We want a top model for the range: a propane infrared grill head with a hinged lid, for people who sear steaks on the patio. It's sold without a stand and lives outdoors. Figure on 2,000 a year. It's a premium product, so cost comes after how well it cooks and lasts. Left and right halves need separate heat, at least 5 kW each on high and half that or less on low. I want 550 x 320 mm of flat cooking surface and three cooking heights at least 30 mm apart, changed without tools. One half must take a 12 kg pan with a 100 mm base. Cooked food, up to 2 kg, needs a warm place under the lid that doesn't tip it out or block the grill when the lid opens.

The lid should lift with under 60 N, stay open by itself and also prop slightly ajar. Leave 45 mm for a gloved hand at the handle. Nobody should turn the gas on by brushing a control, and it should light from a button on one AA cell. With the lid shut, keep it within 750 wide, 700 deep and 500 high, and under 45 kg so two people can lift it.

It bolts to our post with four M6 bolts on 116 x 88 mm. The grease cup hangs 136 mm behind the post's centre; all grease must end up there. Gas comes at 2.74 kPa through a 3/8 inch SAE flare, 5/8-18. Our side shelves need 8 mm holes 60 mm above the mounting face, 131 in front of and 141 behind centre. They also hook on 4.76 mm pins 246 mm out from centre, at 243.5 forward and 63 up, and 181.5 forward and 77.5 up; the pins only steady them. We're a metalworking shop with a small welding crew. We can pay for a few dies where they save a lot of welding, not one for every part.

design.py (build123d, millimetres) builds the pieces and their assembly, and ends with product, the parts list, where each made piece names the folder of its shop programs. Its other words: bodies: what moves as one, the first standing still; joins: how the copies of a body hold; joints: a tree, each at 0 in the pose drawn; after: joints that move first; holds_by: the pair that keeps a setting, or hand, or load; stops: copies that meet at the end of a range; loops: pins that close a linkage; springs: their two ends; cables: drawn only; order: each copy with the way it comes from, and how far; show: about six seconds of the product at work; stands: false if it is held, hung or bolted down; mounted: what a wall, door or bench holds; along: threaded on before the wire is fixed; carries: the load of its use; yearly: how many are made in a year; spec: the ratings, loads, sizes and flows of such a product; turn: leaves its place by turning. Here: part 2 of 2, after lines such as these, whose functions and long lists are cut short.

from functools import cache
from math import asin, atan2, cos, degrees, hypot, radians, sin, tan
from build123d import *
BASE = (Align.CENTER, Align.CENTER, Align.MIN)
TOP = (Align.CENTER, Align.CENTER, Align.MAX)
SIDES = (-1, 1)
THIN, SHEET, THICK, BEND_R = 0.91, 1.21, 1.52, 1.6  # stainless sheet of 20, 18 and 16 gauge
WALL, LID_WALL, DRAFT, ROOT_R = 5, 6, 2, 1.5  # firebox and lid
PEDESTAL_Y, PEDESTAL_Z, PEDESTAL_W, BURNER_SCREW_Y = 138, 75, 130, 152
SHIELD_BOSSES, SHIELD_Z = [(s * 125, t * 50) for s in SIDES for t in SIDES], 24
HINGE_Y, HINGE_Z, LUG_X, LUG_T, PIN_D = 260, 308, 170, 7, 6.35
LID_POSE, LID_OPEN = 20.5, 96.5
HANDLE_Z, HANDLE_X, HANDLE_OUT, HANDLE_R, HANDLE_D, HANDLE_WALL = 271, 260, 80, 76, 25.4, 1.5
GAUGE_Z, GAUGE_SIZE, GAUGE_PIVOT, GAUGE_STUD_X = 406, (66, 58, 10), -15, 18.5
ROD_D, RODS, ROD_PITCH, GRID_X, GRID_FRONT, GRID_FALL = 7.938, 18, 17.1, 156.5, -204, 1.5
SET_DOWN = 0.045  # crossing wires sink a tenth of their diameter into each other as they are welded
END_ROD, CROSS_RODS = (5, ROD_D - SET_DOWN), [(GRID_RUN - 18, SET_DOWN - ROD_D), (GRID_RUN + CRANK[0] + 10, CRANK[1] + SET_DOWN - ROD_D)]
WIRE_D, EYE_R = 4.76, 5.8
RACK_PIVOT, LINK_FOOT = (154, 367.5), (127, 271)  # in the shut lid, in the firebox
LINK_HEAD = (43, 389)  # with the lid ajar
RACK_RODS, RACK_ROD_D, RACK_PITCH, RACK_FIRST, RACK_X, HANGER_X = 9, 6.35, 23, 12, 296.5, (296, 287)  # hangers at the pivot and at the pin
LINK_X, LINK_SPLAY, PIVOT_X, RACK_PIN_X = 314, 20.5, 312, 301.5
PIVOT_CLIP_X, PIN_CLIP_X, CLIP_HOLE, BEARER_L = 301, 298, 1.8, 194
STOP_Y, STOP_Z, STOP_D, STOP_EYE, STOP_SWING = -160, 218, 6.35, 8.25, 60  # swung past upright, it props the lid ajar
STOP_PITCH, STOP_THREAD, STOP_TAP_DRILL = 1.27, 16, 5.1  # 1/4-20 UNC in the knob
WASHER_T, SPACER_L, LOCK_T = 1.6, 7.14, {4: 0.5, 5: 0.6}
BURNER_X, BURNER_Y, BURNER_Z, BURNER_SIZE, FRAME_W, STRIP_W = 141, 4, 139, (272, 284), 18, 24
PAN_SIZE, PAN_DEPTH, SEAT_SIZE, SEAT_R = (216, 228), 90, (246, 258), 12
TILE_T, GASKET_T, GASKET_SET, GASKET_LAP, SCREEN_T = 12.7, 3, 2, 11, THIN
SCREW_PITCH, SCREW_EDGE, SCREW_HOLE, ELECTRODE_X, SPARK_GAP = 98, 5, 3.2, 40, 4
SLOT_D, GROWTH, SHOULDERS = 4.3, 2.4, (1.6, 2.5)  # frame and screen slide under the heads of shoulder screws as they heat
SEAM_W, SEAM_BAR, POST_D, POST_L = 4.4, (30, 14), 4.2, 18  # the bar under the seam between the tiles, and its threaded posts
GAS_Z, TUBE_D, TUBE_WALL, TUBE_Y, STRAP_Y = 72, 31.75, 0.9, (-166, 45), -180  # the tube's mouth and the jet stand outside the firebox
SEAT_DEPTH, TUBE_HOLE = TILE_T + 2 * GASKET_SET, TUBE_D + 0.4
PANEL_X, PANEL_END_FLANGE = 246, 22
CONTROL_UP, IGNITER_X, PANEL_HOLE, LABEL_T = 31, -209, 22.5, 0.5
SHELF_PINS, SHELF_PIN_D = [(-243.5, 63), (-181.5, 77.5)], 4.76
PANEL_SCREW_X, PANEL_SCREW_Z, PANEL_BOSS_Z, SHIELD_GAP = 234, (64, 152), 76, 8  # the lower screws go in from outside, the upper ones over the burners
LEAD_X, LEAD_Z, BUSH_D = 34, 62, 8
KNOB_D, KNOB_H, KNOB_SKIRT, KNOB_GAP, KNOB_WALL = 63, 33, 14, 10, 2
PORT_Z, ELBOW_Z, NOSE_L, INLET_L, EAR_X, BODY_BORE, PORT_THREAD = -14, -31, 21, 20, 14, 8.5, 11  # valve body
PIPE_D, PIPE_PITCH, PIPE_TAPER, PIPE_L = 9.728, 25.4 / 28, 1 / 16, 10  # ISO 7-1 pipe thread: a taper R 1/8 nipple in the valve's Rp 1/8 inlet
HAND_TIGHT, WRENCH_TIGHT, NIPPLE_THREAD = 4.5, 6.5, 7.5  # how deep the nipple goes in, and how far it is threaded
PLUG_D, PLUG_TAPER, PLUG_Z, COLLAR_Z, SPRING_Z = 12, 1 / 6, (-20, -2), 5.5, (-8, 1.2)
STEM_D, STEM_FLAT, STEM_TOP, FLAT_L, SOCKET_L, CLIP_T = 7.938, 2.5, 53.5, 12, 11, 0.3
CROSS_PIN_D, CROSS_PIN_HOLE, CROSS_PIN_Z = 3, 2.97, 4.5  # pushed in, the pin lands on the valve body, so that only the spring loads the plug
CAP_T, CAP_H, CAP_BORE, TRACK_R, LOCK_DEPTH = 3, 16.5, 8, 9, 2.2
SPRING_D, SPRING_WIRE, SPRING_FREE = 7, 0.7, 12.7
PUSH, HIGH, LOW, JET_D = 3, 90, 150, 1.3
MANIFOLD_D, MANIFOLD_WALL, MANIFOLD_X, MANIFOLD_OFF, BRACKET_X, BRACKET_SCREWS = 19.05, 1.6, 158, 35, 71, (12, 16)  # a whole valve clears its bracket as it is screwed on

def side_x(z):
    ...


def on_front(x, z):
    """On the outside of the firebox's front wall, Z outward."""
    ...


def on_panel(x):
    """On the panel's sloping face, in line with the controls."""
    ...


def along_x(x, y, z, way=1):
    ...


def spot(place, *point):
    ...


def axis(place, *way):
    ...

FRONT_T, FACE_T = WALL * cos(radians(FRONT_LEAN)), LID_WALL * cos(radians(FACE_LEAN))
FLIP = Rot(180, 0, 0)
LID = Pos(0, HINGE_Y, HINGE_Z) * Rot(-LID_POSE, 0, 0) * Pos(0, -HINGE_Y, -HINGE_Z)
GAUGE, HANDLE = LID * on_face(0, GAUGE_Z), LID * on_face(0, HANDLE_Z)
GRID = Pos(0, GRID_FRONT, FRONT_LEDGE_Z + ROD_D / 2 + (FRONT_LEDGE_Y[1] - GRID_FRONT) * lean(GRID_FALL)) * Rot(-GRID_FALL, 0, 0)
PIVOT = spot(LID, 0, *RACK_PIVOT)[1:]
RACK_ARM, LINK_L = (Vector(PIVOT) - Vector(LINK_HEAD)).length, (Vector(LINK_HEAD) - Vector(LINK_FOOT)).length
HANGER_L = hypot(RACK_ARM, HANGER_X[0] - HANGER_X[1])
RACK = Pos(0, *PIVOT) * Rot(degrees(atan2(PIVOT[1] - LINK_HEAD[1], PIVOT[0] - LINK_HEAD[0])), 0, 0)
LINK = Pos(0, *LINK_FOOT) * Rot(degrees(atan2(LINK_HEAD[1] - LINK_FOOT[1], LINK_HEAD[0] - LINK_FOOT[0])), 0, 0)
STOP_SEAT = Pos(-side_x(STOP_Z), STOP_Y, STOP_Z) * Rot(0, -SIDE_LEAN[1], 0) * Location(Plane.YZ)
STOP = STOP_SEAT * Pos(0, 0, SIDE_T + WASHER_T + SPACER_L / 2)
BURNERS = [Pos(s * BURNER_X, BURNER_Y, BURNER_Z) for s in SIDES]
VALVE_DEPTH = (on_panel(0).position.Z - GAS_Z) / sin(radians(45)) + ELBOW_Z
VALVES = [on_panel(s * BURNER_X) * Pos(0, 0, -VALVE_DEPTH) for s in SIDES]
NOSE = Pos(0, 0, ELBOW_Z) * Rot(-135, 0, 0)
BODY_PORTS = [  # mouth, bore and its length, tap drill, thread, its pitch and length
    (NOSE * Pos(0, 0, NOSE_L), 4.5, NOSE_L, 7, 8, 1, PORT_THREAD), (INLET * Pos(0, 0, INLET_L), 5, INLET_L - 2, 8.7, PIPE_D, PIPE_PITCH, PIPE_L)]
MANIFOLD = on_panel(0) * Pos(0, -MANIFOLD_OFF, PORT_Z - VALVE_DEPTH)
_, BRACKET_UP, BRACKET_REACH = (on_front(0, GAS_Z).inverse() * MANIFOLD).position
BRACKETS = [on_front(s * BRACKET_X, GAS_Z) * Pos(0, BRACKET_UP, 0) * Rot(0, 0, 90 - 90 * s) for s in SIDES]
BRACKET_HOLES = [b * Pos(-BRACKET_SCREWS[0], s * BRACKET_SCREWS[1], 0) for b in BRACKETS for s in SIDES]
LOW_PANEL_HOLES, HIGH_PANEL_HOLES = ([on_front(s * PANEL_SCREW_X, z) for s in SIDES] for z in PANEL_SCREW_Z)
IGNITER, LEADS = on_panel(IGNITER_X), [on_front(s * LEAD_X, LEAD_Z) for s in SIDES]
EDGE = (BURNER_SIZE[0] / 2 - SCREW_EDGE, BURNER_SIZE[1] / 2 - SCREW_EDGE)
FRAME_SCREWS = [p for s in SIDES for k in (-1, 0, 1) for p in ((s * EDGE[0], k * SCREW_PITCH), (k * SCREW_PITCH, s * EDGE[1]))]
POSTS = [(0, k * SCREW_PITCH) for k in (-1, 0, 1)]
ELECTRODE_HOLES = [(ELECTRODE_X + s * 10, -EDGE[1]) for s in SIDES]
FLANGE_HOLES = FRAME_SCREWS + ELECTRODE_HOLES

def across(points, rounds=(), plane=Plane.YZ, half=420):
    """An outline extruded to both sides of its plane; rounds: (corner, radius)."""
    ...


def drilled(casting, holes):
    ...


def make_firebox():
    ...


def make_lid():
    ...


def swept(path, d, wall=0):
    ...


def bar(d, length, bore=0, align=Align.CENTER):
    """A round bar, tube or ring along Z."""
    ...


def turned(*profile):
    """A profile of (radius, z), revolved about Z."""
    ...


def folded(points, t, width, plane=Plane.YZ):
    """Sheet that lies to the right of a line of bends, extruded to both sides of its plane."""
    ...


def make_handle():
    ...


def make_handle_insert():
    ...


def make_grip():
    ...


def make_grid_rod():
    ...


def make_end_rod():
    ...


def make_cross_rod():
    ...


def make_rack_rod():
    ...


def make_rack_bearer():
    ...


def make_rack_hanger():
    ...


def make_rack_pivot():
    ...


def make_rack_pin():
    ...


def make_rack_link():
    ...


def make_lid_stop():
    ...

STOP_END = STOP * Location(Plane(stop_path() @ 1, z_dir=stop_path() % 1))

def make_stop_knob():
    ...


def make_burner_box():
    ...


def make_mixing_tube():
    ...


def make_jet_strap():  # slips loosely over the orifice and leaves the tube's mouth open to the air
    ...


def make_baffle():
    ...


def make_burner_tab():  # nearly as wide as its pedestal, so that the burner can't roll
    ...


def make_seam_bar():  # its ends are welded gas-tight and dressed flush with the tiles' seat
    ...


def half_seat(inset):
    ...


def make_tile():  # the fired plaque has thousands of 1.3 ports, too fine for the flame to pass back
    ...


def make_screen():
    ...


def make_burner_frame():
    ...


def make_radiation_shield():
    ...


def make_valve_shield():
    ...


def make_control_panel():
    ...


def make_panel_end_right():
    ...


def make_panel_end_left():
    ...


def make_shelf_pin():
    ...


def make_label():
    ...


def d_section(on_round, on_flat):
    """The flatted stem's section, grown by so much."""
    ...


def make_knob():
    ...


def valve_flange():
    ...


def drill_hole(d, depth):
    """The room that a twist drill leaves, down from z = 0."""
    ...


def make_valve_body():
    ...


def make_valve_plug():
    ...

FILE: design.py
def make_valve_stem():
    r, low = STEM_D / 2, SPRING_Z[1]
    with BuildPart() as stem:
        add(turned((0, low), (r, low), (r, STEM_TOP - 0.5), (r - 0.5, STEM_TOP), (0, STEM_TOP)))
        with Locations((0, -STEM_FLAT - 2, STEM_TOP - FLAT_L)):
            Box(10, 4, FLAT_L, align=BASE, mode=Mode.SUBTRACT)
        with Locations(Pos(0, 0, CROSS_PIN_Z) * Rot(90, 0, 0)):
            Hole(CROSS_PIN_HOLE / 2)
    return stem.part


def cap_outside():
    with BuildPart() as cap:
        with BuildSketch():
            add(valve_flange())
        extrude(amount=CAP_T, taper=DRAFT)
        Cone(10.6, 10.2, COLLAR_Z + 3, align=BASE)
        Cone(6.4, 6, CAP_H, align=BASE)
    return cap.part


def cap_casting():
    """The cross pin locks in a notch; pushed in, it runs in a track whose ends stop it at off and low."""
    notch_top = CROSS_PIN_Z + CROSS_PIN_D / 2
    track_top = notch_top - LOCK_DEPTH
    with BuildPart() as cap:
        add(cap_outside())
        Cone(6.6, 6.3, COLLAR_Z + 0.6, align=BASE, mode=Mode.SUBTRACT)
        Cone(3.8, 3.2, CAP_H, align=BASE, mode=Mode.SUBTRACT)
        with BuildSketch():
            with BuildLine():
                arc = CenterArc((0, 0), TRACK_R, 90, LOW)
                Polyline(arc @ 1, (0, 0), arc @ 0)
            make_face()
        extrude(amount=track_top, taper=1.5, mode=Mode.SUBTRACT)
        for angle, ceiling in ((0, notch_top), (LOW, track_top)):
            with BuildSketch(Rot(0, 0, angle)), Locations((0, TRACK_R - 2.5)):
                Rectangle(CROSS_PIN_D + 0.7, 5)
            extrude(amount=ceiling, taper=1.5, mode=Mode.SUBTRACT)
        with GridLocations(2 * EAR_X, 0, 2, 1):
            Hole(1.7)
    return cap.part


def make_valve_cap():
    return drilled(cap_casting(), [(Pos(0, 0, CAP_H), CAP_BORE, 12, False)])


def make_valve_spring():
    return bar(SPRING_D, SPRING_Z[1] - SPRING_Z[0], SPRING_D - 2 * SPRING_WIRE, Align.MIN)


ORIFICE_HEX, ORIFICE_BORE, ORIFICE_RELIEF = (11.112, 4), (4, 21), (6.6, 2)
ORIFICE_SHANK, ORIFICE_TIP = [(6.6, -10.7), (8, -10), (8, 0)], [(3, 16), (8, 8), (8, 4)]  # diameter, z; the long cone finds the burner's strap


def make_orifice():  # M8 x 1
    with BuildPart() as orifice:
        with BuildSketch():
            RegularPolygon(ORIFICE_HEX[0] / 2, 6, major_radius=False)
        extrude(amount=ORIFICE_HEX[1])
        add(turned((0, ORIFICE_SHANK[0][1]), *[(d / 2, z) for d, z in ORIFICE_SHANK + ORIFICE_TIP[::-1]], (0, ORIFICE_TIP[0][1])))
        add(bar(10, ORIFICE_RELIEF[1], ORIFICE_RELIEF[0], Align.MAX), mode=Mode.SUBTRACT)
        Hole(JET_D / 2)
        with Locations(Pos(0, 0, ORIFICE_SHANK[0][1]) * FLIP):
            add(drill_hole(*ORIFICE_BORE), mode=Mode.SUBTRACT)
    return orifice.part


MANIFOLD_HOLES = [(Pos(x, 0, 0) * Rot(turn, 0, 0) * Pos(0, 0, MANIFOLD_D / 2), d, 6, False) for x, turn, d in ((-BURNER_X, -90, 9.9), (BURNER_X, -90, 9.9), (0, 180, 13.1))]
NIPPLE_IN, FLARE_IN, NIPPLE_BORE = 3.5, 4.5, 5  # how far nipple and inlet reach into the manifold
NIPPLE_L = MANIFOLD_OFF - INLET_L + WRENCH_TIGHT - MANIFOLD_D / 2 + NIPPLE_IN
NIPPLE = [(8, NIPPLE_L), (PIPE_D - (HAND_TIGHT - 0.8) * PIPE_TAPER, NIPPLE_L - 0.8), (PIPE_D, NIPPLE_L - HAND_TIGHT), (PIPE_D, 0)]  # diameter, z
FLARE = [(7.9, 38.8), (13.5, 36), (13.5, 34.2), (15.875, 33), (15.875, 21.15)]
FLARE_BORE, FLARE_NECK, FLARE_HEX, FLARE_HEX_Z = 7.1, 13, 17.462, (11, 18)


def make_manifold():
    return drilled(bar(MANIFOLD_D, 2 * MANIFOLD_X, MANIFOLD_D - 2 * MANIFOLD_WALL).rotate(Axis.Y, 90), MANIFOLD_HOLES)


def make_manifold_end():
    return bar(MANIFOLD_D, THICK, align=Align.MIN)


def make_valve_nipple():  # R 1/8 taper thread
    return turned((NIPPLE_BORE / 2, 0), (NIPPLE_BORE / 2, NIPPLE_L), *[(d / 2, z) for d, z in NIPPLE])


def make_gas_inlet():  # SAE J512 3/8 inch flare, 5/8-18 UNF, with a hexagon for the second spanner
    with BuildPart() as inlet:
        add(turned((0, 0), (0, FLARE[0][1]), *[(d / 2, z) for d, z in FLARE], (FLARE_NECK / 2, FLARE[-1][1]), (FLARE_NECK / 2, 0)))
        with BuildSketch(Plane.XY.offset(FLARE_HEX_Z[0])):
            RegularPolygon(FLARE_HEX / 2, 6, major_radius=False)
        extrude(amount=FLARE_HEX_Z[1] - FLARE_HEX_Z[0])
        Hole(FLARE_BORE / 2)
    return inlet.part


def make_manifold_bracket():
    tip = BRACKET_REACH + 13.5
    with BuildPart() as bracket:
        add(folded([(-22, THICK), (-THICK, THICK), (-THICK, tip)], THICK, 48, Plane.XZ))
        add(across([(-24, -1), (24, -1), (24, 12), (14, tip), (-14, tip), (-24, 12)], [(3, 12), (4, 12)]), mode=Mode.INTERSECT)
        with Locations(along_x(0, 0, BRACKET_REACH)):
            Hole(MANIFOLD_D / 2 + 0.2, 4)
        with Locations([(-BRACKET_SCREWS[0], s * BRACKET_SCREWS[1]) for s in SIDES]):
            Hole(2.75, 3)
    return bracket.part


# Bought parts
def make_screw(d, length):
    r, h = {3: (2.8, 2.4), 5: (4.75, 3.7), 6: (6, 4.6)}[d]
    with BuildPart() as screw:
        add(turned((0, -length), (d / 2, -length), (d / 2, 0), (r, 0), (r, 0.45 * h), (0.6 * r, h), (0, h)))
        with Locations((0, 0, h)), PolarLocations(0, 2, angular_range=180):
            Box(r, 0.2 * d, h, mode=Mode.SUBTRACT)
    return screw.part


def make_nut(d, flats, h):
    with BuildPart() as nut:
        with BuildSketch():
            RegularPolygon(flats / 2, 6, major_radius=False)
            Circle(d / 2, mode=Mode.SUBTRACT)
        extrude(amount=h)
    return nut.part


def make_clinch_nut():
    return turned((2.5, -0.9), (3.2, -0.9), (3.2, 0), (4.35, 0), (4.35, 2), (2.5, 2))


def make_shoulder_screw(shoulder):  # DIN 923 M3
    with BuildPart() as screw:
        add(turned((0, -4.5), (1.5, -4.5), (1.5, 0), (2, 0), (2, shoulder), (3.5, shoulder), (3.5, shoulder + 1.3), (3, shoulder + 1.8), (0, shoulder + 1.8)))
        with Locations((0, 0, shoulder + 1.8)):
            Box(8, 0.8, 1.8, mode=Mode.SUBTRACT)
    return screw.part


def make_hinge_pin():
    with BuildPart() as pin:
        add(turned((0, 2), (5, 2), (5, 0), (PIN_D / 2, 0), (PIN_D / 2, -18.3), (2.4, -19.05), (0, -19.05)))
        with Locations(along_x(0, 0, -2 * LUG_T - 2.5)):
            Hole(CLIP_HOLE / 2)
    return pin.part


def make_bridge_clip():
    return swept(FilletPolyline((-7, 0), (15, 0), (15, 6), (10, 6), (4.3, 1.8), (0, 4.55), (-4.3, 1.8), (-7, 3.6), radius=1.8).wire(), 1.2)

def make_thermometer():
    w, h, t = GAUGE_SIZE
    with BuildPart() as case:
        with BuildSketch():
            RectangleRounded(w, h, 8)
        extrude(amount=t, taper=8)
        with BuildSketch(Plane.XY.offset(t)):
            RectangleRounded(w - 9, h - 9, 5)
        extrude(amount=-3, taper=30, mode=Mode.SUBTRACT)
        with BuildSketch(Plane.XY.offset(t - 3)):  # the scale's arc
            SlotArc(Edge.make_circle(27.3, start_angle=42, end_angle=138).moved(Pos(0, GAUGE_PIVOT)), 0.7)
        extrude(amount=-0.3, mode=Mode.SUBTRACT)
        with Locations((0, GAUGE_PIVOT, t - 3)):
            with PolarLocations(29, 9, 50, 80, endpoint=True):  # ticks
                Box(4, 0.7, 0.6, mode=Mode.SUBTRACT)
            with GridLocations(2 * GAUGE_STUD_X, 0, 2, 1):
                Cone(3.4, 2.4, 1.2, align=BASE)
                Cylinder(2, t + 9, align=TOP)
            Cylinder(9, t + 12, align=TOP)  # bimetal coil
            Hole(1.05, 6)
    return case.part


def make_pointer():
    with BuildPart() as pointer:
        with BuildSketch(Plane.XY.offset(0.3)):
            Circle(3.5)
            Polygon((-1.2, 0), (1.2, 0), (0.3, 27), (-0.3, 27), align=None)
        extrude(amount=0.8)
        with Locations((0, 0, -5.9)):
            Cylinder(1, 7.6, align=BASE)
    return pointer.part.rotate(Axis.Z, 45)


def make_gasket():  # tape wound round a tile's edge and folded onto both faces; the seat squeezes it by a third
    with BuildPart() as gasket:
        extrude(half_seat(0), SEAT_DEPTH)
        extrude(half_seat(GASKET_LAP), SEAT_DEPTH, mode=Mode.SUBTRACT)
        extrude(Pos(0, 0, GASKET_T) * half_seat(GASKET_T), SEAT_DEPTH - 2 * GASKET_T, mode=Mode.SUBTRACT)
    return gasket.part


def make_lead_bush():
    return turned((2.25, 3), (6.5, 3), (6.5, 0), (BUSH_D / 2, 0), (BUSH_D / 2, -10), (2.25, -10))


def make_bush_ring():
    r = BUSH_D / 2 - 0.1
    return turned((7.7, 0), (5.5, 0), (r, 1), (r, 1.3), (5.5, 0.3), (7.7, 0.3))


def make_knob_clip():  # barbs outside bite the knob, and its sprung flat presses the stem; drawn smooth
    with BuildPart() as clip:
        extrude(d_section(CLIP_T, CLIP_T), -SOCKET_L)
        extrude(d_section(0.02, -0.2), -SOCKET_L, mode=Mode.SUBTRACT)
        with Locations((0, STEM_D / 2)):
            Box(1, 2, SOCKET_L, align=TOP, mode=Mode.SUBTRACT)
    return clip.part


def make_electrode():
    wire = swept(FilletPolyline((0, -10, -37), (0, -10, 12), (0, 28, 12), (0, 38, SCREEN_T + SPARK_GAP + 0.75), radius=3).wire(), 2)
    with BuildPart() as electrode:
        with BuildSketch(), Locations((0, -6)):
            RectangleRounded(30, 20, 3)
        extrude(amount=THIN)
        with GridLocations(20, 0, 2, 1):
            Hole(1.6)
        with Locations((0, -10, 7)):
            Cylinder(3.5, 34, align=TOP)
        add(wire)
    return electrode.part


def make_ground_lug():
    with BuildPart() as lug:
        with BuildSketch():
            Circle(6)
            Rectangle(18, 5, align=(Align.MIN, Align.CENTER))
            Circle(3.2, mode=Mode.SUBTRACT)
        extrude(amount=0.8)
    return lug.part


def make_spark_module():  # its neck takes an IEC LR6 (AA) cell
    with BuildPart() as module:
        with Locations((16, 0, -SHEET)):
            Box(62, 28, 45, align=TOP)
        with Locations((0, 0, -SHEET)):
            Cylinder(11, 18 + SHEET, align=BASE)
        with Locations((0, 0, -42)):
            Cylinder(7.5, 60, align=BASE, mode=Mode.SUBTRACT)
        with Locations((30, 0, -46)), GridLocations(0, 12, 1, 2):
            Box(2.8, 0.8, 7, align=TOP)
    return module.part


def make_igniter_cap():
    return turned((11, 6), (17, 6), (17, 10), (13.7, 11), (13.3, 23), (12.3, 24), (9.6, 24), (9.6, 22), (11, 22))


def make_igniter_button():
    return turned((0, 20), (10.6, 20), (10.6, 22), (9.4, 22), (9.4, 27), (8, 28.5), (0, 29))


def make_cell():  # IEC LR6 (AA)
    return turned((0, 0), (7.15, 0), (7.15, 49.1), (2.55, 49.1), (2.55, 50.3), (0, 50.3))


if __name__ == "__main__":
    grid_rod, cross_rod, rack_rod, clip = make_grid_rod(), make_cross_rod(), make_rack_rod(), make_bridge_clip()
    frame_screw, screen_screw = map(make_shoulder_screw, SHOULDERS)
    tile, gasket, screen, shelf_pin = make_tile(), make_gasket(), make_screen(), make_shelf_pin()
    box, body, plug, cap, knob = make_burner_box(), make_valve_body(), make_valve_plug(), make_valve_cap(), make_knob()
    tubes = [Pos(s * BURNER_X, 0, GAS_Z) * Rot(-90, 0, 0) for s in SIDES]
    seats = [Pos(s * BURNER_X, BURNER_SCREW_Y, PEDESTAL_Z + THICK) for s in SIDES]
    hinges = [along_x(s * (LUG_X + 1.5 * LUG_T + 1.2), HINGE_Y, HINGE_Z, s) * Rot(0, 0, 90) for s in SIDES]
    assembly = Compound(children=[
        Pos() * make_firebox(),  # Firebox-1
        LID * make_lid(),  # Lid-1
        *[h * make_hinge_pin() for h in hinges],  # Hinge pin
        *[h * Pos(0, 0, -2 * LUG_T - 2.5) * clip for h in hinges],  # Bridge clip
        HANDLE * make_handle(),  # Handle-1
        HANDLE * along_x(0, 0, HANDLE_OUT) * make_grip(),  # Grip-1
        *[HANDLE * Pos(s * HANDLE_X, 0, 0) * make_handle_insert() for s in SIDES],  # Handle insert
        *[HANDLE * Pos(s * HANDLE_X, 0, -FACE_T) * bar(10, LOCK_T[5], 5.3, Align.MAX) for s in SIDES],  # Handle washer
        *[HANDLE * Pos(s * HANDLE_X, 0, -FACE_T - LOCK_T[5]) * FLIP * make_screw(5, 16) for s in SIDES],  # Handle screw
        GAUGE * make_thermometer(),  # Thermometer-1
        GAUGE * Pos(0, GAUGE_PIVOT, GAUGE_SIZE[2] - 3) * make_pointer(),  # Pointer-1
        *[GAUGE * Pos(s * GAUGE_STUD_X, GAUGE_PIVOT, -FACE_T) * bar(8, LOCK_T[4], 4.3, Align.MAX) for s in SIDES],  # Thermometer washer
        *[GAUGE * Pos(s * GAUGE_STUD_X, GAUGE_PIVOT, -FACE_T - LOCK_T[4]) * FLIP * make_nut(4, 7, 3.2) for s in SIDES],  # Thermometer nut
        *[GRID * Pos(s * GRID_X + (k - (RODS - 1) / 2) * ROD_PITCH, 0, 0) * grid_rod for s in SIDES for k in range(RODS)],  # Grid rod
        *[GRID * along_x(s * GRID_X, *END_ROD) * make_end_rod() for s in SIDES],  # End rod
        *[GRID * along_x(s * GRID_X, y, z) * cross_rod for s in SIDES for y, z in CROSS_RODS],  # Cross rod
        *[RACK * along_x(0, -RACK_FIRST - k * RACK_PITCH, EYE_R + (WIRE_D + RACK_ROD_D) / 2 - SET_DOWN) * rack_rod for k in range(RACK_RODS)],  # Rack rod
        *[RACK * Pos(k * (HANGER_X[1] - 25), -RACK_FIRST - (RACK_RODS - 1) * RACK_PITCH / 2, EYE_R) * Rot(90, 0, 0) * make_rack_bearer() for k in (-1, 0, 1)],  # Rack bearer
        *[RACK * Pos(s * HANGER_X[0], 0, 0) * Rot(0, 0, s * degrees(asin((HANGER_X[1] - HANGER_X[0]) / HANGER_L))) * make_rack_hanger() for s in SIDES],  # Rack hanger
        RACK * along_x(0, 0, 0) * make_rack_pivot(),  # Rack pivot-1
        RACK * along_x(0, -RACK_ARM, 0) * make_rack_pin(),  # Rack pin-1
        *[RACK * along_x(s * x, y, 0) * clip for x, y in ((PIVOT_CLIP_X, 0), (PIN_CLIP_X, -RACK_ARM)) for s in SIDES],  # Bridge clip
        *[LINK * Pos(s * LINK_X, 0, 0) * Rot(0, 90 - 90 * s, 0) * make_rack_link() for s in SIDES],  # Rack link
        STOP * make_lid_stop(),  # Lid stop-1
        STOP_END * Pos(0, 0, -STOP_THREAD) * make_stop_knob(),  # Stop knob-1
        STOP_SEAT * FLIP * make_screw(6, 25),  # Stop screw-1
        STOP * bar(9.5, SPACER_L, 6.4),  # Stop spacer-1
        *[STOP * Pos(0, 0, s * (SPACER_L + WASHER_T) / 2) * bar(18, WASHER_T, 6.4) for s in SIDES],  # Stop washer
        STOP * Pos(0, 0, SPACER_L / 2 + WASHER_T) * make_nut(6, 10, 6),  # Stop nut-1
        Pos(0, 0, SHIELD_Z) * make_radiation_shield(),  # Radiation shield-1
        *[Pos(x, y, SHIELD_Z + THIN) * make_screw(6, 12) for x, y in SHIELD_BOSSES],  # Floor screw
        *[b * box for b in BURNERS],  # Burner box
        *[t * Pos(0, 0, TUBE_Y[0]) * make_mixing_tube() for t in tubes],  # Mixing tube
        *[t * Pos(0, 0, STRAP_Y) * make_jet_strap() for t in tubes],  # Jet strap
        *[b * Pos(0, TUBE_Y[1] + 25, -PAN_DEPTH) * make_baffle() for b in BURNERS],  # Baffle
        *[b * Pos(0, PAN_SIZE[1] / 2 + THIN, PEDESTAL_Z - BURNER_Z) * make_burner_tab() for b in BURNERS],  # Burner tab
        *[b * Pos(0, 0, -POST_L) * make_seam_bar() for b in BURNERS],  # Seam bar
        *[b * Pos(x, y, -POST_L) * bar(POST_D, POST_L, 3, Align.MIN) for b in BURNERS for x, y in POSTS],  # Seam post
        *[b * Pos(0, 0, -SEAT_DEPTH) * Rot(0, 0, a) * gasket for b in BURNERS for a in (0, 180)],  # Gasket
        *[b * Pos(0, 0, GASKET_SET - SEAT_DEPTH) * Rot(0, 0, a) * tile for b in BURNERS for a in (0, 180)],  # Tile
        *[b * make_burner_frame() for b in BURNERS],  # Burner frame
        *[b * Pos(0, 0, THICK) * screen for b in BURNERS],  # Screen
        *[b * Pos(x, y) * frame_screw for b in BURNERS for x, y in FRAME_SCREWS],  # Frame screw
        *[b * Pos(x, y) * screen_screw for b in BURNERS for x, y in POSTS],  # Screen screw
        *[b * Pos(ELECTRODE_X, -EDGE[1], THICK) * make_electrode() for b in BURNERS],  # Electrode
        *[b * Pos(x, y, THICK + THIN) * make_screw(3, 8) for b in BURNERS for x, y in ELECTRODE_HOLES],  # Small screw
        *[b * Pos(x, y, -THIN) * FLIP * make_nut(3, 5.5, 2.4) for b in BURNERS for x, y in FLANGE_HOLES],  # Burner nut
        *[p * Rot(0, 0, a) * make_ground_lug() for p, a in zip(seats, (0, 180))],  # Ground lug
        *[p * Pos(0, 0, 0.8) * make_screw(6, 12) for p in seats],  # Floor screw
        *[place * make_lead_bush() for place in LEADS],  # Lead bush
        *[place * Pos(0, 0, -FRONT_T) * FLIP * make_bush_ring() for place in LEADS],  # Bush ring
        MANIFOLD * make_manifold(),  # Manifold-1
        *[MANIFOLD * along_x(s * MANIFOLD_X, 0, 0, s) * make_manifold_end() for s in SIDES],  # Manifold end
        *[MANIFOLD * place * Pos(0, 0, -NIPPLE_IN) * make_valve_nipple() for place, *_ in MANIFOLD_HOLES[:2]],  # Valve nipple
        MANIFOLD * MANIFOLD_HOLES[2][0] * Pos(0, 0, -FLARE_IN) * make_gas_inlet(),  # Gas inlet-1
        *[b * make_manifold_bracket() for b in BRACKETS],  # Manifold bracket
        *[h * Pos(0, 0, THICK) * make_screw(5, 12) for h in BRACKET_HOLES],  # Wall screw
        *[h * Pos(0, 0, -FRONT_T) * FLIP * make_nut(5, 8, 4.7) for h in BRACKET_HOLES],  # Bracket nut
        *[v * body for v in VALVES],  # Valve body
        *[v * plug for v in VALVES],  # Valve plug
        *[v * Pos(0, 0, SPRING_Z[0]) * make_valve_spring() for v in VALVES],  # Valve spring
        *[v * make_valve_stem() for v in VALVES],  # Valve stem
        *[v * Pos(0, -3.6, CROSS_PIN_Z) * Rot(-90, 0, 0) * bar(CROSS_PIN_D, 12, align=Align.MIN) for v in VALVES],  # Cross pin
        *[v * cap for v in VALVES],  # Valve cap
        *[v * Pos(s * EAR_X, 0, CAP_T) * make_screw(3, 8) for v in VALVES for s in SIDES],  # Small screw
        *[v * NOSE * Pos(0, 0, NOSE_L) * make_orifice() for v in VALVES],  # Orifice
        *[v * Pos(0, 0, VALVE_DEPTH + KNOB_GAP) * knob for v in VALVES],  # Knob
        *[v * Pos(0, 0, STEM_TOP) * make_knob_clip() for v in VALVES],  # Knob clip
        on_front(0, PANEL_SCREW_Z[0]) * make_valve_shield(),  # Valve shield-1
        Pos() * make_control_panel(),  # Control panel-1
        Pos() * make_panel_end_left(),  # Panel end left-1
        Pos() * make_panel_end_right(),  # Panel end right-1
        *[along_x(s * PANEL_X, y, z, s) * shelf_pin for s in SIDES for y, z in SHELF_PINS],  # Shelf pin
        *[h * Pos(0, 0, THIN + SHEET) * make_clinch_nut() for h in HIGH_PANEL_HOLES],  # Clinch nut
        *[h * Pos(0, 0, -FRONT_T) * FLIP * make_screw(5, 10) for h in HIGH_PANEL_HOLES],  # Panel screw
        *[h * Pos(0, 0, THIN + SHEET) * make_screw(5, 12) for h in LOW_PANEL_HOLES],  # Wall screw
        on_panel(0) * make_label(),  # Label-1
        IGNITER * make_spark_module(),  # Spark module-1
        IGNITER * Pos(0, 0, LABEL_T) * make_nut(22, 27, 4),  # Module nut-1
        IGNITER * Pos(0, 0, 8.3) * FLIP * make_cell(),  # Cell-1
        IGNITER * Pos(0, 0, 8.3) * bar(10, 11.7, 8.8, Align.MIN),  # Contact spring-1
        IGNITER * make_igniter_cap(),  # Igniter cap-1
        IGNITER * make_igniter_button(),  # Igniter button-1
    ])


def copies(name, *numbers):
    return [f"{name}-{n}" for n in numbers]


def run(name, first, count):
    return copies(name, *range(first, first + count))


def share(name, n, places):
    """The copies that belong to burner n."""
    return run(name, len(places) * (n - 1) + 1, len(places))


def put(names, way=(0, 0, 1), travel=40):
    return {"put": [names] if isinstance(names, str) else names, "from": list(way), "travel": travel}


def thread(male, d, pitch, start, end):
    return {"male": male, "d": d, "pitch": pitch, "from": list(start), "to": list(end)}


def burner_steps(n):
    small = 2 * n - 1
    tiles = [step for k in (small, small + 1) for step in ({"group": f"tile {k}", "steps": [put(f"Tile-{k}"), {"put": [f"Gasket-{k}"], "in_place": "wound"}]}, put(f"@tile {k}"))]
    return [put(f"Burner box-{n}"), put(f"Mixing tube-{n}", (0, -1, 0), 170), put(f"Jet strap-{n}", (0, -1, 0)), put(f"Baffle-{n}", travel=100),
            put(f"Burner tab-{n}", (0, 1, 0)), {"group": f"bar {n}", "steps": [put(f"Seam bar-{n}"), put(share("Seam post", n, POSTS), (0, 0, -1))]}, put(f"@bar {n}"),
            *tiles, put(f"Burner frame-{n}"), put(f"Screen-{n}"), put(share("Frame screw", n, FRAME_SCREWS)), put(share("Screen screw", n, POSTS)),
            put(f"Electrode-{n}", travel=50), put(run("Small screw", small, 2)),
            *[{"put": [nut], "path": [[0, 0, -8], [x / 2, y / 2, 0]]} for nut, (x, y) in zip(share("Burner nut", n, FLANGE_HOLES), FLANGE_HOLES)]]


def valve_steps(n):
    stem = {"group": f"stem {n}", "steps": [put(f"Valve stem-{n}"), put(f"Cross pin-{n}", UP_PANEL, 15)]}
    steps = [put(f"Valve body-{n}"), put(f"Valve plug-{n}", OUT_PANEL), put(f"Valve spring-{n}", OUT_PANEL), stem, put(f"@stem {n}", OUT_PANEL), put(f"Valve cap-{n}", OUT_PANEL, 60),
             put(run("Small screw", 2 * n + 3, 2), OUT_PANEL), put(f"Orifice-{n}", (0, 1, 0))]
    return [{"group": f"valve {n}", "steps": steps}, put(f"@valve {n}", UP_PANEL)]


def grid_steps(n):
    return [put(run("Cross rod", 2 * n - 1, 2)), put(run("Grid rod", RODS * (n - 1) + 1, RODS), travel=60), put(f"End rod-{n}")]


BOTH = (1, 2)
LEFT, RIGHT = (-1, 0, 0), (1, 0, 0)
OUT_PANEL, UP_PANEL, OUT_WALL, OUT_LID, IN_STOP = axis(IGNITER, 0, 0, 1), axis(IGNITER, 0, 1, 0), axis(LEADS[0], 0, 0, 1), axis(HANDLE, 0, 0, 1), axis(STOP, 0, 0, 1)
IN_PANEL, IN_WALL, IN_LID, OUT_STOP = ([-c for c in way] for way in (OUT_PANEL, OUT_WALL, OUT_LID, IN_STOP))
STAINLESS = ["Handle", "Handle insert", "Grid rod", "End rod", "Cross rod", "Rack rod", "Rack bearer", "Rack hanger", "Rack pivot", "Rack pin", "Rack link", "Lid stop", "Radiation shield",
             "Burner box", "Mixing tube", "Jet strap", "Baffle", "Burner tab", "Seam bar", "Burner frame", "Manifold", "Manifold end", "Valve nipple", "Gas inlet", "Manifold bracket",
             "Valve spring", "Valve shield", "Control panel", "Panel end left", "Panel end right", "Shelf pin"]

MADE = [*[(name, "stainless steel 304", "stainless steel") for name in STAINLESS], *[(name, "aluminium A380", "black paint") for name in ("Firebox", "Lid")],
        *[(name, "brass C360", "brass") for name in ("Valve plug", "Valve stem", "Orifice")], ("Valve body", "brass CW617N", "brass"), ("Valve cap", "aluminium A380", "aluminium"),
        ("Screen", "stainless steel 304", "stainless steel"),
        ("Grip", "foam", "black foam"), ("Label", "PC", "dark grey plastic"), ("Knob", "PA6-GF30", "black plastic"), ("Stop knob", "bakelite", "black plastic")]
PIECES = {name: {"folder": name.lower().replace(" ", "_"), "material": material, "finish": finish} for name, material, finish in MADE}
PIECES["Valve body"]["threads"] = [thread(False, d, pitch, spot(place, 0, 0, 0), spot(place, 0, 0, -depth)) for place, *_, d, pitch, depth in BODY_PORTS]
PIECES["Orifice"]["threads"] = [thread(True, 8, 1, (0, 0, -ORIFICE_RELIEF[1]), (0, 0, ORIFICE_SHANK[0][1]))]
PIECES["Lid stop"]["threads"] = [thread(True, STOP_D, STOP_PITCH, *[spot(STOP.inverse() * STOP_END, 0, 0, z) for z in (-STOP_THREAD - 1, 0)])]
PIECES["Stop knob"]["threads"] = [thread(False, STOP_D, STOP_PITCH, (0, 0, 0), (0, 0, STOP_THREAD + 2))]
PIECES["Valve nipple"]["threads"] = [thread(True, PIPE_D, PIPE_PITCH, (0, 0, NIPPLE_L - NIPPLE_THREAD), (0, 0, NIPPLE_L))]
STEEL = {"material": "stainless steel 304", "finish": "stainless steel"}
SPRUNG, HARDENED = {**STEEL, "material": "stainless spring steel 301", "flexible": True}, {**STEEL, "material": "stainless steel 420"}
BLACK = {"material": "PA6-GF30", "finish": "black plastic"}
GAUGE_UNIT, CAP_UNIT = "bimetal lid thermometer, 50 to 350 C", "push-button battery cap for an AA spark module"

product = {
    "name": "Infrared gas grill head",
    "yearly": 2000,
    "stands": False,
    "mounted": ["Firebox-1"],  # four M6 bolts hold its pad to a post or cart, which is sold apart
    "pieces": {
        **PIECES,
        "Hinge pin": {"bought": "clevis pin 1/4 x 3/4 inch", **STEEL},
        "Bridge clip": {"bought": "bridge pin (R-clip) 1.2 for a 1/4 inch pin", **SPRUNG},
        "Stop spacer": {"bought": "spacer 3/8 x 1/4 x 9/32 inch", **STEEL},
        "Stop nut": {"bought": "all-metal lock nut ISO 7042 M6", "threads": [thread(False, 6, 1, (0, 0, 0), (0, 0, 6))], **STEEL},
        "Stop washer": {"bought": "large washer ISO 7093 M6", **STEEL},
        **{name: {"bought": size, **STEEL} for name, size in {
            "Handle screw": "ISO7045 M5x16", "Stop screw": "ISO7045 M6x25", "Floor screw": "ISO7045 M6x12", "Wall screw": "ISO7045 M5x12", "Small screw": "ISO7045 M3x8",
            "Bracket nut": "ISO4032 M5", "Thermometer nut": "ISO4032 M4", "Burner nut": "ISO4032 M3", "Seam post": f"STANDOFF M3x{POST_L}",
            "Panel screw": "ISO7045 M5x10", "Handle washer": "serrated lock washer DIN 6798 M5", "Thermometer washer": "serrated lock washer DIN 6798 M4"}.items()},
        **{name: {"bought": f"slotted shoulder screw DIN 923 M3 x {shoulder}", "threads": [thread(True, 3, 0.5, (0, 0, 0), (0, 0, -4.5))], **STEEL}
           for name, shoulder in zip(("Frame screw", "Screen screw"), SHOULDERS)},
        "Thermometer": {"bought": GAUGE_UNIT, "grams": 70, "threads": [thread(True, 4, 0.7, (s * GAUGE_STUD_X, GAUGE_PIVOT, 0), (s * GAUGE_STUD_X, GAUGE_PIVOT, -12)) for s in SIDES], **STEEL},
        "Pointer": {"bought": GAUGE_UNIT, "material": "aluminium 5052-H32", "finish": "black paint"},
        "Tile": {"bought": "ported cordierite infrared burner plaque, 12.7 thick, sawn to size", "material": "ceramic", "finish": "#b9a58a ceramic", "grams": 380},
        "Gasket": {"bought": "ceramic fibre tape, 3 x 38, 1260 C", "material": "ceramic fibre felt", "finish": "white felt", "grams": 10},
        "Lead bush": {"bought": "flanged steatite bush 8 x 4.5 x 10", "material": "ceramic", "finish": "white ceramic"},
        "Bush ring": {"bought": "push-on retaining ring for an 8 mm shank", **SPRUNG},
        "Knob clip": {"bought": "barbed D-shaped spring clip for a 5/16 inch knob stem", **SPRUNG},
        "Cross pin": {"bought": "hardened dowel pin ISO 8734 3 x 12", **HARDENED},
        "Clinch nut": {"bought": "CLINCH M5", **HARDENED},  # harder than the sheet that it bites into
        "Electrode": {"bought": "spark electrode in an alumina insulator, with flange", "material": "ceramic", "finish": "white ceramic", "grams": 10},
        "Ground lug": {"bought": "ring terminal M6", "material": "copper", "finish": "tin"},
        "Spark module": {"bought": "spark module 1.5 V, two outlets, for one AA cell", "grams": 60, "threads": [thread(True, 22, 1.5, (0, 0, 0), (0, 0, 18))], **BLACK},
        "Module nut": {"bought": "panel nut M22 x 1.5", "threads": [thread(False, 22, 1.5, (0, 0, 0), (0, 0, 4))], **BLACK},
        "Igniter cap": {"bought": CAP_UNIT, "threads": [thread(False, 22, 1.5, (0, 0, 6), (0, 0, 18))], **BLACK},
        "Igniter button": {"bought": CAP_UNIT, **BLACK},
        "Contact spring": {"bought": "battery contact spring, wire 0.6, 10 across, 18 free", **STEEL},
        "Cell": {"bought": "CELL AA"},
    },
    "bodies": {
        "frame": ["Firebox-1"],
        "lid": ["Lid-1", "Handle-1", "Grip-1", "Thermometer-1", *[f"{name}-{n}" for name in ("Handle insert", "Handle washer", "Handle screw", "Thermometer washer", "Thermometer nut") for n in BOTH]],
        "pointer": ["Pointer-1"],
        "rack": [*run("Rack rod", 1, RACK_RODS), *run("Rack bearer", 1, 3), *copies("Rack hanger", *BOTH), "Rack pivot-1", "Rack pin-1", *run("Bridge clip", 3, 4)],  # pivot and pin are free to turn in the hangers' eyes
        **{f"link {n}": [f"Rack link-{n}"] for n in BOTH},
        "stop": ["Lid stop-1", "Stop knob-1"],
        **{f"plug {n}": [f"Valve plug-{n}", f"Valve spring-{n}"] for n in BOTH},
        **{f"knob {n}": [f"Knob-{n}", f"Knob clip-{n}", f"Valve stem-{n}", f"Cross pin-{n}"] for n in BOTH},
        "button": ["Igniter button-1"],
    },
    "joins": [
        *[[f"Handle insert-{n}", "Handle-1", "weld"] for n in BOTH], ["Grip-1", "Handle-1", "press"],
        *[[rod, other, "weld"] for n in BOTH for rod in run("Grid rod", RODS * (n - 1) + 1, RODS) for other in (f"End rod-{n}", *run("Cross rod", 2 * n - 1, 2))],  # resistance welds
        *[[name, "Firebox-1", "rests"] for name in copies("Grid rod", RODS // 2, RODS + RODS // 2)],
        *[[rod, bearer, "weld"] for rod in run("Rack rod", 1, RACK_RODS) for bearer in run("Rack bearer", 1, 3)],
        *[[rod, hanger, "weld"] for rod in run("Rack rod", 1, 6) for hanger in copies("Rack hanger", *BOTH)],
        *[[clip, pin, "clamp"] for clip, pin in zip(run("Bridge clip", 1, 6), ["Hinge pin-1", "Hinge pin-2", *["Rack pivot-1"] * 2, *["Rack pin-1"] * 2])],
        *[[f"{name}-{n}", f"Burner box-{n}", "weld"] for name in ("Mixing tube", "Seam bar", "Baffle", "Burner tab") for n in BOTH],  # TIG on tube and bar, spot welds on the others
        *[[post, f"Seam bar-{n}", "weld"] for n in BOTH for post in share("Seam post", n, POSTS)],  # set in their holes and TIG fused shut from under the bar, which is too hard for them to clinch
        *[[f"Jet strap-{n}", f"Mixing tube-{n}", "weld"] for n in BOTH],
        *[[f"{name}-{n}", "Manifold-1", "weld"] for name in ("Manifold end", "Valve nipple", "Manifold bracket") for n in BOTH], ["Gas inlet-1", "Manifold-1", "weld"],
        *[[f"{one}-{n}", f"{other}-{n}", how] for one, other, how in (("Cross pin", "Valve stem", "press"), ("Knob clip", "Knob", "press"), ("Knob clip", "Valve stem", "clamp")) for n in BOTH],  # the clip holds in the knob by barbs
        *[[f"{name}-{n}", f"Valve body-{n}", "glue"] for name in ("Valve nipple", "Orifice") for n in BOTH],  # wrench-tight, on the nipple's taper and the orifice's shoulder, with anaerobic pipe sealant in the threads
        *[[f"Panel end {side}-1", "Control panel-1", "weld"] for side in ("left", "right")],
        *[[f"Shelf pin-{k + 1}", f"Panel end {('left', 'right')[k // 2]}-1", "weld"] for k in range(4)],
        *[[f"Clinch nut-{n}", f"Panel end {side}-1", "press"] for n, side in zip(BOTH, ("left", "right"))],  # the sheet flows into each nut's groove
        ["Label-1", "Control panel-1", "glue"], *[[f"Bush ring-{n}", f"Lead bush-{n}", "clamp"] for n in BOTH],
    ],
    "joints": [
        {"name": "lid", "type": "hinge", "on": "frame", "moves": "lid", "at": [0, HINGE_Y, HINGE_Z], "axis": LEFT, "range": [-LID_POSE, LID_OPEN - LID_POSE], "holds_by": "posed"},
        {"name": "rack", "type": "hinge", "on": "lid", "moves": "rack", "at": [0, *PIVOT], "axis": RIGHT},
        *[{"name": f"link {n}", "type": "hinge", "on": "frame", "moves": f"link {n}", "at": [s * side_x(LINK_FOOT[1]), *LINK_FOOT], "axis": RIGHT} for n, s in zip(BOTH, SIDES)],
        {"name": "stop", "type": "hinge", "on": "frame", "moves": "stop", "at": spot(STOP, 0, 0, 0), "axis": IN_STOP, "range": [0, STOP_SWING]},  # raised, it ends the lid's fall 11 degrees short of shut
        {"name": "pointer", "type": "hinge", "on": "lid", "moves": "pointer", "at": spot(GAUGE, 0, GAUGE_PIVOT, 0), "axis": IN_LID, "range": [0, 85], "holds_by": "load"},
        *[{"name": f"turn {n}", "type": "hinge", "on": "frame", "moves": f"plug {n}", "at": spot(v, 0, 0, 0), "axis": OUT_PANEL, "range": [0, LOW], "after": {f"push {n}": PUSH},
           "holds_by": [f"Valve plug-{n}", f"Valve body-{n}"]} for n, v in zip(BOTH, VALVES)],  # the knob is pushed only to leave off, then turns freely
        *[{"name": f"push {n}", "type": "slide", "on": f"plug {n}", "moves": f"knob {n}", "at": spot(v, 0, 0, 0), "axis": IN_PANEL, "range": [0, PUSH]} for n, v in zip(BOTH, VALVES)],
        {"name": "spark", "type": "slide", "on": "frame", "moves": "button", "at": spot(IGNITER, 0, 0, 22), "axis": IN_PANEL, "range": [0, 2]},
    ],
    "loops": [{"between": ["rack", f"link {n}"], "at": [s * (LINK_X - LINK_SPLAY), *LINK_HEAD], "axis": RIGHT} for n, s in zip(BOTH, SIDES)],
    "stops": [
        *[{"joint": "lid", "at": at, "between": ["Lid-1", "Firebox-1"]} for at in (-LID_POSE, LID_OPEN - LID_POSE)],
        *[{"joint": "stop", "at": at, "between": ["Lid stop-1", "Firebox-1"]} for at in (0, STOP_SWING)],
        *[{"joint": f"{joint} {n}", "at": at, "between": [f"Cross pin-{n}", f"{other}-{n}"]} for n in BOTH
          for joint, at, other in (("turn", 0, "Valve cap"), ("turn", LOW, "Valve cap"), ("push", 0, "Valve cap"), ("push", PUSH, "Valve body"))],
        {"joint": "spark", "at": 0, "between": ["Igniter button-1", "Igniter cap-1"]}, {"joint": "spark", "at": 2, "between": ["Igniter button-1", "Spark module-1"]},
    ],
    "springs": [
        *[{"copy": f"Valve spring-{n}", "from": [f"plug {n}", spot(v, 0, 0, SPRING_Z[0])], "to": [f"knob {n}", spot(v, 0, 0, SPRING_Z[1])]} for n, v in zip(BOTH, VALVES)],
        {"copy": "Contact spring-1", "from": ["frame", spot(IGNITER, 0, 0, 8.3)], "to": ["button", spot(IGNITER, 0, 0, 20)]},
    ],
    "cables": [
        *[{"d": 3, "finish": "white silicone", "through": [
            ["frame", spot(IGNITER, 30, -6 * s, -53), IN_PANEL], ["frame", [-150, -182 - 4 * s, 48], RIGHT], ["frame", spot(hole, 0, 0, 5), IN_WALL],
            ["frame", spot(hole, 0, 0, -10), IN_WALL], ["frame", spot(b, ELECTRODE_X - 30 * s, -EDGE[1] + 5, -44), [s, 0, 0]],
            ["frame", spot(b, ELECTRODE_X, -EDGE[1] - 10, -36), [0, 0, 1]]]} for s, b, hole in zip(SIDES, BURNERS, LEADS)],
        {"d": 2, "finish": "green silicone", "through": [["frame", [x, BURNER_SCREW_Y, PEDESTAL_Z + 3], RIGHT] for x in (17 - BURNER_X, 0, BURNER_X - 17)]},  # ground wire
    ],
    "order": [
        put("Firebox-1"), put(copies("Lead bush", *BOTH), OUT_WALL, 15), put(copies("Bush ring", *BOTH), IN_WALL, 10), put("Radiation shield-1", travel=320), put(run("Floor screw", 1, 4)),
        {"group": "manifold", "steps": [
            put("Manifold-1"), put("Manifold bracket-1", LEFT, 90), put("Manifold bracket-2", RIGHT, 90), put("Manifold end-1", LEFT), put("Manifold end-2", RIGHT),
            put(copies("Valve nipple", *BOTH), UP_PANEL), put("Gas inlet-1", IN_PANEL),
            *valve_steps(1), *valve_steps(2)]},
        put("@manifold", (0, -1, 0), 100), put(run("Wall screw", 1, 4), OUT_WALL, 20), put(run("Bracket nut", 1, 4), IN_WALL, 20),
        {"put": ["Valve shield-1"], "path": [[6 * c for c in OUT_WALL], [0, -40, 50], [0, -100, 0]]},
        {"group": "panel", "steps": [
            put("Control panel-1"),
            *[{"group": f"end {side}", "steps": [put(f"Panel end {side}-1"), put(f"Clinch nut-{n}", OUT_WALL, 10), put(run("Shelf pin", 2 * n - 1, 2), way)]}
              for side, n, way in (("left", 1, LEFT), ("right", 2, RIGHT))],
            put("@end left", LEFT), put("@end right", RIGHT), put("Label-1", OUT_PANEL), put("Spark module-1", IN_PANEL, 30), put("Module nut-1", OUT_PANEL)]},
        {"put": ["@panel"], "path": [[45 * c for c in OUT_PANEL], [0, -150, 0]]}, put(run("Wall screw", 5, 2), OUT_WALL, 20), put(copies("Panel screw", *BOTH), IN_WALL, 20),
        *[step for n in BOTH for step in ({"group": f"knob {n}", "steps": [put(f"Knob-{n}"), put(f"Knob clip-{n}", IN_PANEL)]}, put(f"@knob {n}", OUT_PANEL))],
        *[{"group": f"burner {n}", "steps": burner_steps(n)} for n in BOTH],
        *[{"put": [f"@burner {n}"], "turn": {"at": [0, STRAP_Y, GAS_Z], "axis": RIGHT, "angle": 7}, "path": [[0, 12, 0], [0, 14.5, 2], [0, 0, 300]]} for n in BOTH],  # tilted in, tube first
        put(copies("Ground lug", *BOTH), travel=10), put(run("Floor screw", 5, 2), travel=20),
        {"group": "stop", "steps": [put("Lid stop-1"), put("Stop knob-1", axis(STOP_END, 0, 0, 1))]},
        put("Stop screw-1", OUT_STOP), put("Stop washer-1", IN_STOP, 25), put("Stop spacer-1", IN_STOP, 25),
        {**put("@stop", IN_STOP, 30), "turn": {"at": spot(STOP, 0, 0, 0), "axis": IN_STOP, "angle": 50}},  # slid over the spacer raised, clear of the rim, then laid in its notch
        put("Stop washer-2", IN_STOP, 20), put("Stop nut-1", IN_STOP, 20),
        *[{"group": f"grid {n}", "steps": grid_steps(n)} for n in BOTH],
        {"put": ["@grid 1"], "path": [[0, 0, 3], [30, 0, 0], [0, 0, 120]]}, put("@grid 2", travel=120),
        put("Rack link-1", RIGHT), put("Rack link-2", LEFT),
        {"group": "lid", "steps": [
            put("Lid-1"), put(["Thermometer-1", "Pointer-1"], OUT_LID), put(copies("Thermometer washer", *BOTH), IN_LID, 20), put(copies("Thermometer nut", *BOTH), IN_LID, 20),
            {"group": "handle", "steps": [put("Handle-1"), put(copies("Handle insert", *BOTH), IN_LID), {"put": ["Grip-1"], "along": "Handle-1"}]},
            put("@handle", OUT_LID), put(copies("Handle washer", *BOTH), IN_LID, 10), put(copies("Handle screw", *BOTH), IN_LID, 25),
            {"group": "rack", "steps": [put(run("Rack bearer", 1, 3) + copies("Rack hanger", *BOTH)), put(run("Rack rod", 1, RACK_RODS))]},
            put("@rack", axis(LID, 0, 0, -1), 150), put("Rack pivot-1", RIGHT, 640), put(run("Bridge clip", 3, 2), axis(RACK, 0, 0, -1), 15)]},
        put("@lid", travel=200), put("Hinge pin-1", LEFT), put("Hinge pin-2", RIGHT), put(run("Bridge clip", 1, 2), (0, 1, 0), 20),
        put("Rack pin-1", RIGHT, 650), put(run("Bridge clip", 5, 2), axis(RACK, 0, 0, -1), 15),
        put("Cell-1", OUT_PANEL, 70), put("Contact spring-1", OUT_PANEL), put(["Igniter cap-1", "Igniter button-1"], OUT_PANEL),
    ],
    "show": [
        {"move": {"lid": LID_OPEN - LID_POSE}, "seconds": 1.4},
        {"move": {"push 1": PUSH, "push 2": PUSH}, "seconds": 0.3}, {"move": {"turn 1": HIGH, "turn 2": HIGH}, "seconds": 0.8},
        {"move": {"spark": 2}, "seconds": 0.3}, {"move": {"spark": 0}, "seconds": 0.3},
        {"move": {"turn 1": LOW, "turn 2": LOW}, "seconds": 0.6}, {"move": {"lid": -LID_POSE}, "seconds": 1.6}, {"move": {"pointer": 60}, "seconds": 1},
    ],
    "carries": [{"on": run("Grid rod", 6, 26), "newtons": 150}, {"on": run("Rack rod", 1, RACK_RODS), "newtons": 25}],
    "spec": {  # each burner gives 5.7 kW on high and 2.3 on low
        "volts": 1.5,
        "loads": [{"on": "Grip-1", "newtons": 100}, {"on": "Knob-2", "newtons": 100, "way": IN_PANEL}, {"in": "Manifold-1", "bar": 0.15}],
        "hot": {name: heat for piece, count, heat in (("Tile", 4, 850), ("Screen", 2, 800), ("Burner frame", 2, 600), ("Burner box", 2, 250), ("Burner tab", 2, 200)) for name in run(piece, 1, count)},
        "mates": [["Gas inlet-1", "5/8-18"]],
        "flows": [{"of": "propane", "bar": 0.0274, "in": spot(MANIFOLD, 0, 0, -41), "out": [s * BURNER_X, STRAP_Y + 3, GAS_Z], "open": {f"push {n}": PUSH, f"turn {n}": HIGH},
                   "shut": {f"turn {n}": 0}, "bore": JET_D} for n, s in zip(BOTH, SIDES)],
    },
}
